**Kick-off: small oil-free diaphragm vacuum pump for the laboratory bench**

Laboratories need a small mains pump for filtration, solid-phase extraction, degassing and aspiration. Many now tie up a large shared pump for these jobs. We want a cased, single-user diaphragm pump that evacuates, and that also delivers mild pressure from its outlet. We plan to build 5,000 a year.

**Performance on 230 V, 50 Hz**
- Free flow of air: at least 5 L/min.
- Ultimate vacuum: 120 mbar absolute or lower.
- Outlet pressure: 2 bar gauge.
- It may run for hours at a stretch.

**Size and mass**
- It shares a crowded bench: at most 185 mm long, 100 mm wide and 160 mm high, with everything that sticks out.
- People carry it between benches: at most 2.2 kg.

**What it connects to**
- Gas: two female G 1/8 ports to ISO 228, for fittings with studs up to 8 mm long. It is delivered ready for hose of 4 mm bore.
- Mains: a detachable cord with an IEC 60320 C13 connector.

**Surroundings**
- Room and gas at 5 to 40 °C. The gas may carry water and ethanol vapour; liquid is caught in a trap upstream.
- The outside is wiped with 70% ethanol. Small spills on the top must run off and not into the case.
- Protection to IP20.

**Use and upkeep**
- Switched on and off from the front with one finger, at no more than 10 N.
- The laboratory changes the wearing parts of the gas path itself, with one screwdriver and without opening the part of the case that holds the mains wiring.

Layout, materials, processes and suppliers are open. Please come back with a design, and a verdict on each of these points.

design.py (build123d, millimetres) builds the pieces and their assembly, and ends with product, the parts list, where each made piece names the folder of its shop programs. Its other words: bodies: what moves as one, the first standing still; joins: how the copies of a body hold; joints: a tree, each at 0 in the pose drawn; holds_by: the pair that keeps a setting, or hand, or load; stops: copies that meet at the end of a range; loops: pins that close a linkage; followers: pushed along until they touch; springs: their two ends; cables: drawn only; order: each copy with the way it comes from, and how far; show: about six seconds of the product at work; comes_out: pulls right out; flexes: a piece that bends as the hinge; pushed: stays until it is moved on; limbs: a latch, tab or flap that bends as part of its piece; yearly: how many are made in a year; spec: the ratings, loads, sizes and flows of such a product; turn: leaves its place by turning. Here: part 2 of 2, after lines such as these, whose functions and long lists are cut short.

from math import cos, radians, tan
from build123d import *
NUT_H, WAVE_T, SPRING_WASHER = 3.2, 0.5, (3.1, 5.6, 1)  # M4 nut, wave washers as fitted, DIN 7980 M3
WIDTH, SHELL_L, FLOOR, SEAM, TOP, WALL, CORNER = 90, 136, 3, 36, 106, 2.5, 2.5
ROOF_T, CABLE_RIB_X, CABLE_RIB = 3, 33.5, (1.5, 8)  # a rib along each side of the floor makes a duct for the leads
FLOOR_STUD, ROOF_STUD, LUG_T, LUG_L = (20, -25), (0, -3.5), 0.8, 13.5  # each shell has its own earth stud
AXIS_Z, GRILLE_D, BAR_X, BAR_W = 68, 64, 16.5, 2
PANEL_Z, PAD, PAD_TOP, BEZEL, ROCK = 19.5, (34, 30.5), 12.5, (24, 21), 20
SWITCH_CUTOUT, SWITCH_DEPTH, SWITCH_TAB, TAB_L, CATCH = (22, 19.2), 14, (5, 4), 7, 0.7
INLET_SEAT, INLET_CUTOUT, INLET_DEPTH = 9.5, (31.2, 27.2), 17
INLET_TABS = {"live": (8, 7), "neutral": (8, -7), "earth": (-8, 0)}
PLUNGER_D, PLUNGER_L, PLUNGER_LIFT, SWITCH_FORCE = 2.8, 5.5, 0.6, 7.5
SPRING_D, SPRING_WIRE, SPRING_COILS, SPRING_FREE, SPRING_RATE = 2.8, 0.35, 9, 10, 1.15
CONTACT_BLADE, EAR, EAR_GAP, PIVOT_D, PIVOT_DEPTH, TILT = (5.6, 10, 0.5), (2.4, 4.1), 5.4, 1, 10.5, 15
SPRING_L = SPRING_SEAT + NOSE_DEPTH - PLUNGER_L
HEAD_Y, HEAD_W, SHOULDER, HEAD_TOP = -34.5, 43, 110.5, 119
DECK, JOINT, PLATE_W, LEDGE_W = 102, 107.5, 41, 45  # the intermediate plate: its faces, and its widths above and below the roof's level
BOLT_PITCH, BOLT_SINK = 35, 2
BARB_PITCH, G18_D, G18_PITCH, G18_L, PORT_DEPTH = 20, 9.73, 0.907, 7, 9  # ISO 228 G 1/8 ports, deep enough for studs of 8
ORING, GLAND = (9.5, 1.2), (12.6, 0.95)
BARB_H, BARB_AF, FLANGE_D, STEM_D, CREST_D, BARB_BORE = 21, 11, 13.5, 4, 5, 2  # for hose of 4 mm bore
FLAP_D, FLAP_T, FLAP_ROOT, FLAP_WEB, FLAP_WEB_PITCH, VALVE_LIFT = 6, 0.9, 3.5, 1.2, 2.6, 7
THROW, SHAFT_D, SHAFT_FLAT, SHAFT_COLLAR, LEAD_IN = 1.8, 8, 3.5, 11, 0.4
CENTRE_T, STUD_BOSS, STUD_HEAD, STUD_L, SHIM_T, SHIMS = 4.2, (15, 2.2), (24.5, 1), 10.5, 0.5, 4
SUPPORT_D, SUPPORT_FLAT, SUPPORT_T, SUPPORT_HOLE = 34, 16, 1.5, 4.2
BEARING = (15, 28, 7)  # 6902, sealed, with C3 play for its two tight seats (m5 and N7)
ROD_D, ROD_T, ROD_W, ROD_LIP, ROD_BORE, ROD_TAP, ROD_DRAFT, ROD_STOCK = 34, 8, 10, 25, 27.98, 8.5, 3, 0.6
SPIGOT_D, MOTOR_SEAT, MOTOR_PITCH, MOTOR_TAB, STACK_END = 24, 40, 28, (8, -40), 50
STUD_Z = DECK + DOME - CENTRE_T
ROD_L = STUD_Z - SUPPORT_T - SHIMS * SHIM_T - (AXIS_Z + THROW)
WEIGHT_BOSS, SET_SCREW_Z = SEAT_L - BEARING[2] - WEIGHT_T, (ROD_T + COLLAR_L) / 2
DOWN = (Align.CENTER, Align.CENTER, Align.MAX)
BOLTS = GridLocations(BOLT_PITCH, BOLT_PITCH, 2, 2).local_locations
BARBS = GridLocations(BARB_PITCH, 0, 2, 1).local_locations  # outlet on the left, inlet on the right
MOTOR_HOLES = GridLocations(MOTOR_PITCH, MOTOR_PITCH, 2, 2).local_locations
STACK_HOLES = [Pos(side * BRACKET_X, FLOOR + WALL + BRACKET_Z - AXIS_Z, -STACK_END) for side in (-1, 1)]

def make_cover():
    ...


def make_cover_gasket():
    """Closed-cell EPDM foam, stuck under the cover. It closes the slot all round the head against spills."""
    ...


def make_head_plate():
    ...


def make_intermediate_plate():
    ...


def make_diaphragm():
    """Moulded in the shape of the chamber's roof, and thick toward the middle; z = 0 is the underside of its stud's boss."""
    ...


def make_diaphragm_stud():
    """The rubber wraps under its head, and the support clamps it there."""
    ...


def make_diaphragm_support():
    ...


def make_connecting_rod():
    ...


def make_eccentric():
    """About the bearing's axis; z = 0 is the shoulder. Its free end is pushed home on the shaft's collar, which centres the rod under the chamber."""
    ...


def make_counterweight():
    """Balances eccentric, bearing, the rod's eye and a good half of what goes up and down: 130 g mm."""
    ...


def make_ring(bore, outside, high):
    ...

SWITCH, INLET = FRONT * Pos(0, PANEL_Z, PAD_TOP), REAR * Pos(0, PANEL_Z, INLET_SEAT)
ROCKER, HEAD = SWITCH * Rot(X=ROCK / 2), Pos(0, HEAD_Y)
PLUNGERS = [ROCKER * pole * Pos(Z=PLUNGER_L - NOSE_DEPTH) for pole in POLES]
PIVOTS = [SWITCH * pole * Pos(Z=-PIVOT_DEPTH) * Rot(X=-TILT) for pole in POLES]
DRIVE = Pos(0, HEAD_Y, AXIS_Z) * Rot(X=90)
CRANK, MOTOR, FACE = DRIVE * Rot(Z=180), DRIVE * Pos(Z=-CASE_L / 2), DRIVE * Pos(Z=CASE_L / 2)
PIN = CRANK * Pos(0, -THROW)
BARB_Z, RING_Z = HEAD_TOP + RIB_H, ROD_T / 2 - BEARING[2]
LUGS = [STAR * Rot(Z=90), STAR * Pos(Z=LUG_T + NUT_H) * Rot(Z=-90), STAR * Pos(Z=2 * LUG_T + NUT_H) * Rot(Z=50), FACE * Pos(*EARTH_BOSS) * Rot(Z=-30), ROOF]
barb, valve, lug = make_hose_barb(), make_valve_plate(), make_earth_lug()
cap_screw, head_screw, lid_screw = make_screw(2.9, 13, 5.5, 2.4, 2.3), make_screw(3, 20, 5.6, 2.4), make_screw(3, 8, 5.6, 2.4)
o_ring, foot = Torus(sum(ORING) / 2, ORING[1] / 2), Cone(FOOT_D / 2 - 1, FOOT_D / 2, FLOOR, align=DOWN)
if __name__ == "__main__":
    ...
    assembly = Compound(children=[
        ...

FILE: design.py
        PIN * Pos(Z=ROD_T / 2) * make_eccentric(),  # Eccentric-1
        CRANK * Pos(0, -SHAFT_FLAT - 6, SET_SCREW_Z) * Rot(X=90) * Cylinder(2, 6, align=DOWN),  # Set screw-1
        PIN * Pos(Z=RING_Z - WEIGHT_BOSS) * make_counterweight(),  # Counterweight-1
        PIN * Pos(Z=RING_Z) * make_ring(BEARING[0], 19.1, BEARING[2]),  # Bearing inner ring-1
        PIN * Pos(Z=RING_Z) * make_ring(19.2, BEARING[1], BEARING[2]),  # Bearing outer ring-1
        DRIVE * Pos(0, THROW) * make_connecting_rod(),  # Connecting rod-1
        *[HEAD * Pos(Z=STUD_Z - SUPPORT_T - (k + 1) * SHIM_T) * make_ring(4, 8, SHIM_T) for k in range(SHIMS)],  # Shim
        HEAD * Pos(Z=STUD_Z) * make_diaphragm_support(),  # Diaphragm support-1
        HEAD * Pos(Z=STUD_Z) * make_diaphragm_stud(),  # Diaphragm stud-1
        HEAD * Pos(Z=STUD_Z) * make_diaphragm(),  # Diaphragm-1
        HEAD * Pos(Z=DECK) * make_intermediate_plate(),  # Intermediate plate-1
        *[HEAD * place * Pos(Z=JOINT) * valve for place in BARBS],  # Valve plate
        HEAD * Pos(Z=TOP) * make_cover_gasket(),  # Cover gasket-1
        HEAD * Pos(Z=TOP) * make_cover(),  # Cover-1
        HEAD * Pos(Z=JOINT) * make_head_plate(),  # Head plate-1
        *[HEAD * place * Pos(Z=HEAD_TOP - BOLT_SINK - SPRING_WASHER[2]) * make_ring(*SPRING_WASHER) for place in BOLTS],  # Spring washer
        *[HEAD * place * Pos(Z=HEAD_TOP - BOLT_SINK) * head_screw for place in BOLTS],  # Head screw
        *[HEAD * place * Pos(Z=BARB_Z - GLAND[1] / 2) * o_ring for place in BARBS],  # O-ring
        *[HEAD * place * Pos(Z=BARB_Z) * Rot(Z=30) * barb for place in BARBS],  # Hose barb
    ])


def at(place, x=0, y=0, z=0):
    return list((place * Pos(x, y, z)).position)


def made(name, material, finish, **more):
    return {name: {"folder": name.lower().replace(" ", "_"), "material": material, "finish": finish, **more}}


def thread(male, d, pitch, start, end):
    return {"male": male, "d": d, "pitch": pitch, "from": start, "to": end}


def put(names, way, travel=30):
    return {"put": [names] if isinstance(names, str) else names, "from": way, "travel": travel}


def copies(name, *numbers):
    return [f"{name}-{n}" for n in numbers]


def lead(colour, *through):
    return {"d": 2, "finish": f"{colour} plastic", "through": [["frame", point, way] for point, way in through]}


def inlet_tab(pole, way):
    return at(INLET, *INLET_TABS[pole], -INLET_DEPTH - TAB_L), way


def switch_tab(side, row, way):
    return at(SWITCH, side * SWITCH_TAB[0], row * SWITCH_TAB[1], -SWITCH_DEPTH - TAB_L), way


def duct(side, z, leave):
    """A lead's way over the rib into the duct on that side, and out again at y = leave."""
    x = CABLE_RIB_X + CABLE_RIB[0] + 0.8
    return [([side * (x - 7), 59, z + 13], [side, 0, 0]), ([side * x, 42 + z, 15], [side * 0.4, -0.7, -0.6]), ([side * (x + 3), 30, z], AHEAD),
            ([side * (x + 3), leave + 20, z], AHEAD), ([side * x, leave + z - 7, 15], [-side * 0.5, -0.7, 0.5])]


def service_loop(side):
    """A motor lead's bight under the crankcase, which lets the front cap stand off while the switch is wired."""
    z = AXIS_Z + MOTOR_TAB[1]
    return [([side * 22, HEAD_Y - 10, z], [side, 0, 0]), ([side * 38, HEAD_Y, z], BEHIND), ([side * 22, HEAD_Y + 10, z], [-side, 0, 0])]


def lug_end(k):
    return at(LUGS[k], LUG_L, 0, 2 * LUG_T)


ABOVE, BELOW, AHEAD, BEHIND, LEFT, RIGHT = [0, 0, 1], [0, 0, -1], [0, -1, 0], [0, 1, 0], [-1, 0, 0], [1, 0, 0]
MOTOR_NAME = "shaded-pole motor 230 V 50 Hz 60 W 2700 rpm with ball bearings and thermal switch"
SWITCH_NAME = (f"rocker switch 2-pole 250 V 10 A, snap-in 22 x 19.2, operating force {SWITCH_FORCE} N, with compression springs "
               f"{SPRING_WIRE} x {SPRING_D} x {SPRING_FREE}, {SPRING_COILS} active coils, {SPRING_RATE} N/mm, free length {SPRING_FREE}")
SWITCH_INSIDE = [f"{name}-{n}" for name in ("Switch spring", "Switch plunger", "Contact blade") for n in (1, 2)]
CLICK = [*copies("Switch spring", 1, 2), *([f"Switch plunger-{n}", f"Contact blade-{n}"] for n in (1, 2))]
CLICK_CURVE = [[0, SWITCH_FORCE], [4, SWITCH_FORCE], [7, 5], [8, 2], [11, 0], [16, -3], [ROCK, -3]]
BLACK, PALE, EARTH = "#2b2b30 plastic", "#f0f3f6 paint", "#9acd32"
OUTLET_PORT, INLET_PORT = (HEAD * place * Pos(Z=BARB_Z) for place in BARBS)
PORTS, BARB_TURN = [(1, "outlet barb", OUTLET_PORT), (2, "inlet barb", INLET_PORT)], 7 * 360
FLAP_BOX = [[-FLAP_D / 2 - 0.05, -FLAP_D / 2 - 0.05, -1], [FLAP_D / 2 + 0.05, FLAP_D / 2 + 0.05, 1]]

product = {
    "name": "Mini diaphragm vacuum pump, 6 L/min",
    "yearly": 5000,
    "pieces": {
        **made("Lower shell", "aluminium 6063-T6", PALE),
        **made("Upper shell", "aluminium 6063-T6", PALE),
        **made("Front cap", "PC-ABS V0", BLACK),
        **made("Rear cap", "PC-ABS V0", BLACK),
        **made("Cover", "PC-ABS V0", BLACK),
        **made("Cover gasket", "foam", "black rubber"),
        **made("Head plate", "PPS-GF40", BLACK, threads=[thread(False, G18_D, G18_PITCH, at(p, z=BARB_Z - JOINT - GLAND[1]), at(p, z=BARB_Z - JOINT - PORT_DEPTH)) for p in BARBS]),
        **made("Intermediate plate", "PPS-GF40", BLACK),
        **made("Valve plate", "rubber FKM", "black rubber"),
        **made("Hose barb", "PA6-GF30", "#3d3d45 plastic", threads=[thread(True, G18_D, G18_PITCH, [0, 0, 0], [0, 0, -G18_L])]),
        **made("Diaphragm", "rubber EPDM", "black rubber"),
        **made("Diaphragm stud", "free-cutting steel 11SMnPb30", "phosphated steel", threads=[thread(True, 4, 0.7, [0, 0, -SUPPORT_T], [0, 0, -STUD_L])]),
        **made("Diaphragm support", "steel DC01", "zinc steel"),
        **made("Connecting rod", "aluminium A380", "aluminium", threads=[thread(False, 4, 0.7, [0, ROD_L, 0], [0, ROD_L - ROD_TAP, 0])]),
        **made("Eccentric", "free-cutting steel 11SMnPb30", "blackened steel"),
        **made("Counterweight", "sintered steel", "blackened steel"),
        **made("Crankcase", "aluminium A380", "aluminium"),
        **made("Crankcase cover", "aluminium 5052-H32", "black anodised"),
        **made("Motor bracket", "galvanised steel DX51D", "zinc steel"),
        **made("Fan", "PA6-GF30", BLACK),
        "Motor": {"bought": MOTOR_NAME, "material": "steel", "finish": "steel", "grams": 1100,
                  "threads": [thread(False, 4, 0.7, at(p), at(p, z=depth)) for holes, depth in ((MOTOR_HOLES, -8), (STACK_HOLES, 10)) for p in holes]},
        "Motor shaft": {"bought": MOTOR_NAME, "material": "steel", "finish": "steel", "grams": 45},
        "Switch": {"bought": SWITCH_NAME, "material": "PA6", "finish": BLACK, "grams": 7},
        "Switch rocker": {"bought": SWITCH_NAME, "material": "PC", "finish": "#8fd41e plastic", "grams": 1},
        "Switch spring": {"bought": SWITCH_NAME, "material": "spring steel", "finish": "steel", "grams": 0.06},
        "Switch plunger": {"bought": SWITCH_NAME, "material": "PA6", "finish": "white plastic", "grams": 0.04},
        "Contact blade": {"bought": SWITCH_NAME, "material": "brass", "finish": "silver", "grams": 0.3},
        "Mains inlet": {"bought": "IEC 60320 C14 inlet 250 V 10 A, snap-in, with fuse 5 x 20 T1A", "material": "PA6", "finish": BLACK, "grams": 14},
        "Bearing inner ring": {"bought": "BEARING 6902"},  # one 6902-2RS/C3
        "Bearing outer ring": {"bought": "BEARING 6902"},
        "Shim": {"bought": "shim ring DIN 988 4 x 8 x 0.5", "material": "steel", "finish": "steel"},  # thinner ones are swapped in, in steps of 0.1, to set the top gap
        "O-ring": {"bought": "ORING 9.5x1.2", "material": "rubber FKM"},
        "Foot": {"bought": "FOOT 16x3"},
        "Cap screw": {"bought": "TAPPING 2.9x13", "finish": "blackened steel"},
        "Head screw": {"bought": "ISO7045 M3x20", "finish": "stainless steel"},
        "Cover screw": {"bought": "ISO7045 M3x8"},
        "Motor screw": {"bought": "ISO7045 M4x10"},
        "Mounting screw": {"bought": "countersunk screw DIN 965 M4 x 10 with locking patch", "material": "steel", "finish": "zinc steel", "threads": [thread(True, 4, 0.7, [0, 0, -2.2], [0, 0, -10])]},
        "Set screw": {"bought": "ISO4026 M4x6"},
        "Circlip": {"bought": "DIN6799 6"},
        "Spring washer": {"bought": "spring lock washer DIN 7980 M3", "material": "stainless steel", "finish": "stainless steel"},
        "Wave washer M3": {"bought": "DIN137 M3"},
        "Wave washer M4": {"bought": "DIN137 M4"},
        "Floor stud": {"bought": "STUD M4x15"},
        "Roof stud": {"bought": "STUD M4x10"},
        "Earth nut": {"bought": "ISO4032 M4"},
        "Lock nut": {"bought": "ISO10511 M4"},
        "Earth screw": {"bought": "ISO7045 M4x8"},
        "Earth lug": {"bought": "serrated ring terminal M4, crimped", "material": "brass", "finish": "tin", "grams": 0.8},
    },
    "bodies": {
        "frame": ["Lower shell-1"],
        "crank": ["Motor shaft-1", "Fan-1", "Circlip-1", "Eccentric-1", "Set screw-1", "Counterweight-1", "Bearing inner ring-1"],
        "rod": ["Connecting rod-1", "Bearing outer ring-1", *copies("Shim", *range(1, SHIMS + 1)), "Diaphragm support-1", "Diaphragm stud-1"],
        "rocker": ["Switch rocker-1", *copies("Switch spring", 1, 2)],
        **{f"plunger {n}": [f"Switch plunger-{n}"] for n in (1, 2)},
        **{f"blade {n}": [f"Contact blade-{n}"] for n in (1, 2)},
        "outlet barb": ["Hose barb-1"],
        "inlet barb": ["Hose barb-2"],
    },
    "joins": [
        ["Fan-1", "Motor shaft-1", "press"], ["Bearing inner ring-1", "Eccentric-1", "press"],
        ["Bearing outer ring-1", "Connecting rod-1", "press"],  # with retaining compound, since the warm rod loses its grip from 60 C
        ["Diaphragm-1", "Diaphragm stud-1", "overmould"],
        ["Switch-1", "Front cap-1", "snap"], ["Mains inlet-1", "Rear cap-1", "snap"], ["Roof stud-1", "Upper shell-1", "press"],
        *[[stud, "Lower shell-1", "press"] for stud in copies("Floor stud", 1, 2, 3)],
        *[[foot, "Lower shell-1", "glue"] for foot in copies("Foot", 1, 2, 3, 4)], ["Cover gasket-1", "Cover-1", "glue"],
        ["Counterweight-1", "Eccentric-1", "glue"],  # the flat turns it, retaining compound takes up the play
        ["Set screw-1", "Eccentric-1", "glue"],  # screwed in, with thread-locking compound
    ],
    "joints": [
        {"name": "motor", "type": "hinge", "on": "frame", "moves": "crank", "at": at(MOTOR), "axis": BEHIND},
        # The rod has no guide but the diaphragm, whose bead is clamped between crankcase and intermediate plate and whose web bends
        {"name": "stroke", "type": "turn-slide", "on": "frame", "moves": "rod", "at": at(HEAD, z=STUD_Z + CENTRE_T - 0.5), "axis": ABOVE, "about": BEHIND, "range": {"slide": [-2 * THROW, 0], "turn": [-3.5, 3.5]}, "flexes": "Diaphragm-1"},
        {"name": "switch", "type": "hinge", "on": "frame", "moves": "rocker", "at": at(SWITCH), "axis": [-1, 0, 0], "range": [0, ROCK], "holds_by": ["Switch plunger-1", "Contact blade-1"]},
        *[{"name": f"blade {n}", "type": "hinge", "on": "frame", "moves": f"blade {n}", "at": at(place), "axis": RIGHT, "range": [0, 2 * TILT]} for n, place in enumerate(PIVOTS, 1)],
        *[{"name": f"plunger {n}", "type": "slide", "on": "rocker", "moves": f"plunger {n}", "at": at(place), "axis": list(Plane(place).z_dir), "range": [0, PLUNGER_LIFT]} for n, place in enumerate(PLUNGERS, 1)],
        *[{"name": name, "type": "screw", "on": "frame", "moves": name, "at": at(port), "axis": ABOVE, "pitch": G18_PITCH, "range": [0, BARB_TURN],
           "comes_out": True, "holds_by": [f"O-ring-{n}", f"Hose barb-{n}"]} for n, name, port in PORTS],
    ],
    "stops": [{"joint": "switch", "at": end, "between": ["Switch rocker-1", "Switch-1"]} for end in (0, ROCK)]
    + [{"joint": f"blade {n}", "at": end, "between": [f"Contact blade-{n}", "Switch-1"]} for n in (1, 2) for end in (0, 2 * TILT)]
    + [{"joint": name, "at": 0, "between": [f"Hose barb-{n}", "Head plate-1"]} for n, name, _ in PORTS],
    "loops": [{"between": ["rod", "crank"], "at": at(PIN), "axis": BEHIND}],
    "followers": [{"joint": f"blade {n}", "between": [f"Contact blade-{n}", "Switch rocker-1"], "pushed": True} for n in (1, 2)]
    + [{"joint": f"plunger {n}", "between": [f"Switch plunger-{n}", f"Contact blade-{n}"], "toward": -1} for n in (1, 2)],
    "springs": [{"copy": f"Switch spring-{n}", "from": ["rocker", at(place, z=SPRING_L)], "to": [f"plunger {n}", at(place)]} for n, place in enumerate(PLUNGERS, 1)],
    "limbs": [{"name": name, "of": valve, "box": FLAP_BOX, "at": [0, HEAD_Y - FLAP_ROOT, JOINT], "axis": [way, 0, 0], "range": [0, VALVE_LIFT]}
              for name, valve, way in (("outlet valve", "Valve plate-1", 1), ("inlet valve", "Valve plate-2", -1))],
    # Inlet and fuse, both poles of the switch, the motor with its thermal switch. Earth goes to the floor stud, under a nut of its own,
    # and from there to crankcase and upper shell. The leads end in insulated receptacles, at the inlet flag ones that clear the coil
    "cables": [
        lead("brown", inlet_tab("live", LEFT), *duct(-1, 10, -38), ([-20, -43, 18], RIGHT), switch_tab(-1, -1, AHEAD)),
        lead("blue", inlet_tab("neutral", LEFT), *duct(-1, 7, -30), ([-12, -38, 14], RIGHT), switch_tab(1, -1, AHEAD)),
        *[lead(colour, switch_tab(side, 1, BEHIND), *service_loop(side), (at(MOTOR, side * MOTOR_TAB[0], MOTOR_TAB[1]), BEHIND)) for colour, side in (("brown", -1), ("blue", 1))],
        lead(EARTH, inlet_tab("earth", RIGHT), *duct(1, 7, 8), ([28, 1, 16], [-0.8, -0.6, 0]), (lug_end(0), AHEAD)),
        lead(EARTH, (lug_end(1), AHEAD), ([28, -50, 14], [0.6, -0.7, 0.4]), ([33, -59, 24], ABOVE), (lug_end(3), [-0.87, 0, 0.5])),
        # The roof's lead has a bight beside the crankcase, so that it reaches the floor stud while the case is open
        lead(EARTH, (lug_end(2), [0.64, 0.77, 0]), ([32, -8, 18], [0.2, 0.6, 0.8]), ([34.5, -4, 30], ABOVE), ([34.5, -24, 47], AHEAD), ([34.5, -50, 62], ABOVE),
             ([34.5, -24, 77], BEHIND), ([28, -2, 84], [-0.7, 0.3, 0.6]), ([20, -2, 95], [-0.3, 0, 0.95]), (lug_end(4), LEFT)),
    ],
    "order": [
        {"group": "crank", "steps": [
            {"put": ["Connecting rod-1"]}, put(["Bearing outer ring-1", "Bearing inner ring-1"], AHEAD), put("Eccentric-1", AHEAD), put("Counterweight-1", BEHIND)]},
        {"group": "diaphragm", "steps": [  # moulded on its stud, and later screwed into the rod by its rim
            {"put": ["Diaphragm stud-1"]}, put("Diaphragm-1", ABOVE), put("Diaphragm support-1", BELOW), *[put(f"Shim-{k + 1}", BELOW) for k in range(SHIMS)]]},
        {"group": "hood", "steps": [
            {"put": ["Upper shell-1"]}, put("Roof stud-1", ABOVE), put("Earth lug-5", BELOW), put("Lock nut-2", BELOW)]},
        {"group": "collar", "steps": [{"put": ["Cover-1"]}, put("Cover gasket-1", BELOW)]},
        {"group": "pump", "steps": [
            {"put": ["Crankcase-1"]}, put(["Motor-1", "Motor shaft-1"], BEHIND, 50), put(copies("Wave washer M4", 1, 2, 3, 4), AHEAD, 60),
            put(copies("Motor screw", 1, 2, 3, 4), AHEAD, 60), put("Fan-1", BEHIND), put("Circlip-1", LEFT, 40), put("@crank", AHEAD, 50), put("Set screw-1", ABOVE),
            put("Crankcase cover-1", AHEAD), put(copies("Wave washer M3", 1, 2, 3, 4), AHEAD), put(copies("Cover screw", 1, 2, 3, 4), AHEAD),
            put("@diaphragm", ABOVE), put("@hood", ABOVE, 90), put(copies("Mounting screw", 1, 2), ABOVE)]},
        {"group": "front", "steps": [{"put": ["Front cap-1"]}, put(["Switch-1", "Switch rocker-1", *SWITCH_INSIDE], AHEAD)]},
        {"group": "rear", "steps": [{"put": ["Rear cap-1"]}, put("Mains inlet-1", BEHIND)]},
        {"put": ["Lower shell-1"]}, put(copies("Floor stud", 1, 2, 3), BELOW), put(copies("Foot", 1, 2, 3, 4), BELOW),
        put("Motor bracket-1", ABOVE), put(copies("Lock nut", 3, 4), ABOVE),
        *[put(name, ABOVE) for name in ("Earth lug-1", "Earth nut-1", "Earth lug-2", "Earth lug-3", "Lock nut-1")], put("@pump", ABOVE, 60),
        put(copies("Wave washer M4", 5, 6), BEHIND, 40), put(copies("Motor screw", 5, 6), BEHIND, 40),
        put("Earth lug-4", AHEAD), put("Wave washer M4-7", AHEAD), put("Earth screw-1", AHEAD),
        # The leads are plugged on before each cap is closed; their slack is drawn forward through the ducts, under the crankcase
        put("@front", AHEAD), put(copies("Cap screw", 1, 2, 3, 4), AHEAD), put("@rear", BEHIND, 40), put(copies("Cap screw", 5, 6, 7, 8), BEHIND),
        put("Intermediate plate-1", ABOVE), put(copies("Valve plate", 1, 2), ABOVE), put("@collar", ABOVE), put("Head plate-1", ABOVE),
        put(copies("Spring washer", 1, 2, 3, 4), ABOVE), put(copies("Head screw", 1, 2, 3, 4), ABOVE), put(copies("O-ring", 1, 2), ABOVE), put(copies("Hose barb", 1, 2), ABOVE),
    ],
    "show": [
        {"move": {"switch": ROCK}, "seconds": 0.6},
        *[{"move": {"motor": 90 * k, "inlet valve": VALVE_LIFT * (k % 4 == 1), "outlet valve": VALVE_LIFT * (k % 4 == 3)}, "seconds": 0.4, "steady": True} for k in range(1, 13)],
        {"move": {"switch": 0}, "seconds": 0.6},
    ],
    "spec": {
        "size": [164, 90, 141], "grams": 2000, "volts": 230, "watts": 60, "ip": 20, "bar": 2.4, "range_c": [5, 40],
        "mates": [["Head plate-1", "G1/8"]],
        "wetted": ["Head plate-1", "Intermediate plate-1", "Diaphragm-1", *copies("Valve plate", 1, 2), *copies("Hose barb", 1, 2), *copies("O-ring", 1, 2)],
        "meets": ["water", "ethanol"],
        # The gas presses on the whole diaphragm, and the force returns through rod, motor, crankcase and head screws
        "loads": [{"in": "Head plate-1", "bar": 2.4}, {"on": "Diaphragm stud-1", "newtons": 240, "way": BELOW}],
        "flows": [{"of": "air", "bar": 2.4, "in": at(INLET_PORT, z=BARB_H - 2), "out": at(OUTLET_PORT, z=BARB_H - 2),
                   "open": {"inlet valve": VALVE_LIFT, "outlet valve": VALVE_LIFT}, "shut": {"inlet valve": 0, "outlet valve": 0}}],
        "work": [{"drive": "motor", "by": "motor", "out": "stroke.slide", "travel": 2 * THROW, "newtons": 195}],
        "acts": [
            {"act": "lift", "mate": "bench", "grip": "Upper shell-1", "at": [WIDTH / 2, 0, AXIS_Z], "by": ["weight"], "curve": [[0, 0], [1, 20], [100, 20]], "source": "worked"},
            {"act": "fitting nut", "joint": "inlet barb", "from": BARB_TURN, "to": 0, "grip": "Hose barb-2", "at": at(INLET_PORT, y=-BARB_AF / 2, z=3), "hold": "Upper shell-1",
             "by": [["Hose barb-2", "O-ring-2"], ["Hose barb-2", "Head plate-1"]], "curve": [[BARB_TURN, 10], [100, 20], [15, 120], [0, 400]], "source": "usual values"},
            {"act": "hose on barb", "mate": "hose of 4 mm bore", "grip": "Hose barb-2", "at": at(INLET_PORT, z=BARB_H), "hold": "Upper shell-1",
             "by": ["the hose's stretch over the crests"], "curve": [[0, 0], [5, 20], [10, 22], [15, 28]], "source": "usual values"},
            {"act": "plug the cord in", "mate": "IEC 60320 C13 connector", "grip": "Mains inlet-1", "at": at(INLET, 5), "hold": "Upper shell-1",
             "by": ["the connector's contact springs"], "curve": [[0, 0], [6, 10], [9, 30], [17, 25]], "source": "usual values"},
            {"act": "switch on", "joint": "switch", "from": 0, "to": ROCK, "grip": "Switch rocker-1", "at": at(ROCKER, 0, 6, 3.4), "hold": "Upper shell-1",
             "by": CLICK, "curve": CLICK_CURVE, "source": "worked"},
            {"act": "switch off", "joint": "switch", "from": ROCK, "to": 0, "grip": "Switch rocker-1", "at": at(ROCKER, 0, -6, 3.4), "hold": "Upper shell-1",
             "by": CLICK, "curve": [[ROCK - angle, force] for angle, force in CLICK_CURVE], "source": "worked"},
            {"act": "hose off barb", "mate": "hose of 4 mm bore", "grip": "Hose barb-2", "at": at(INLET_PORT, z=BARB_H), "hold": "Upper shell-1",
             "by": ["the crests' bite in the hose"], "curve": [[0, 0], [1, 35], [8, 22], [15, 0]], "source": "usual values"},
        ],
    },
}
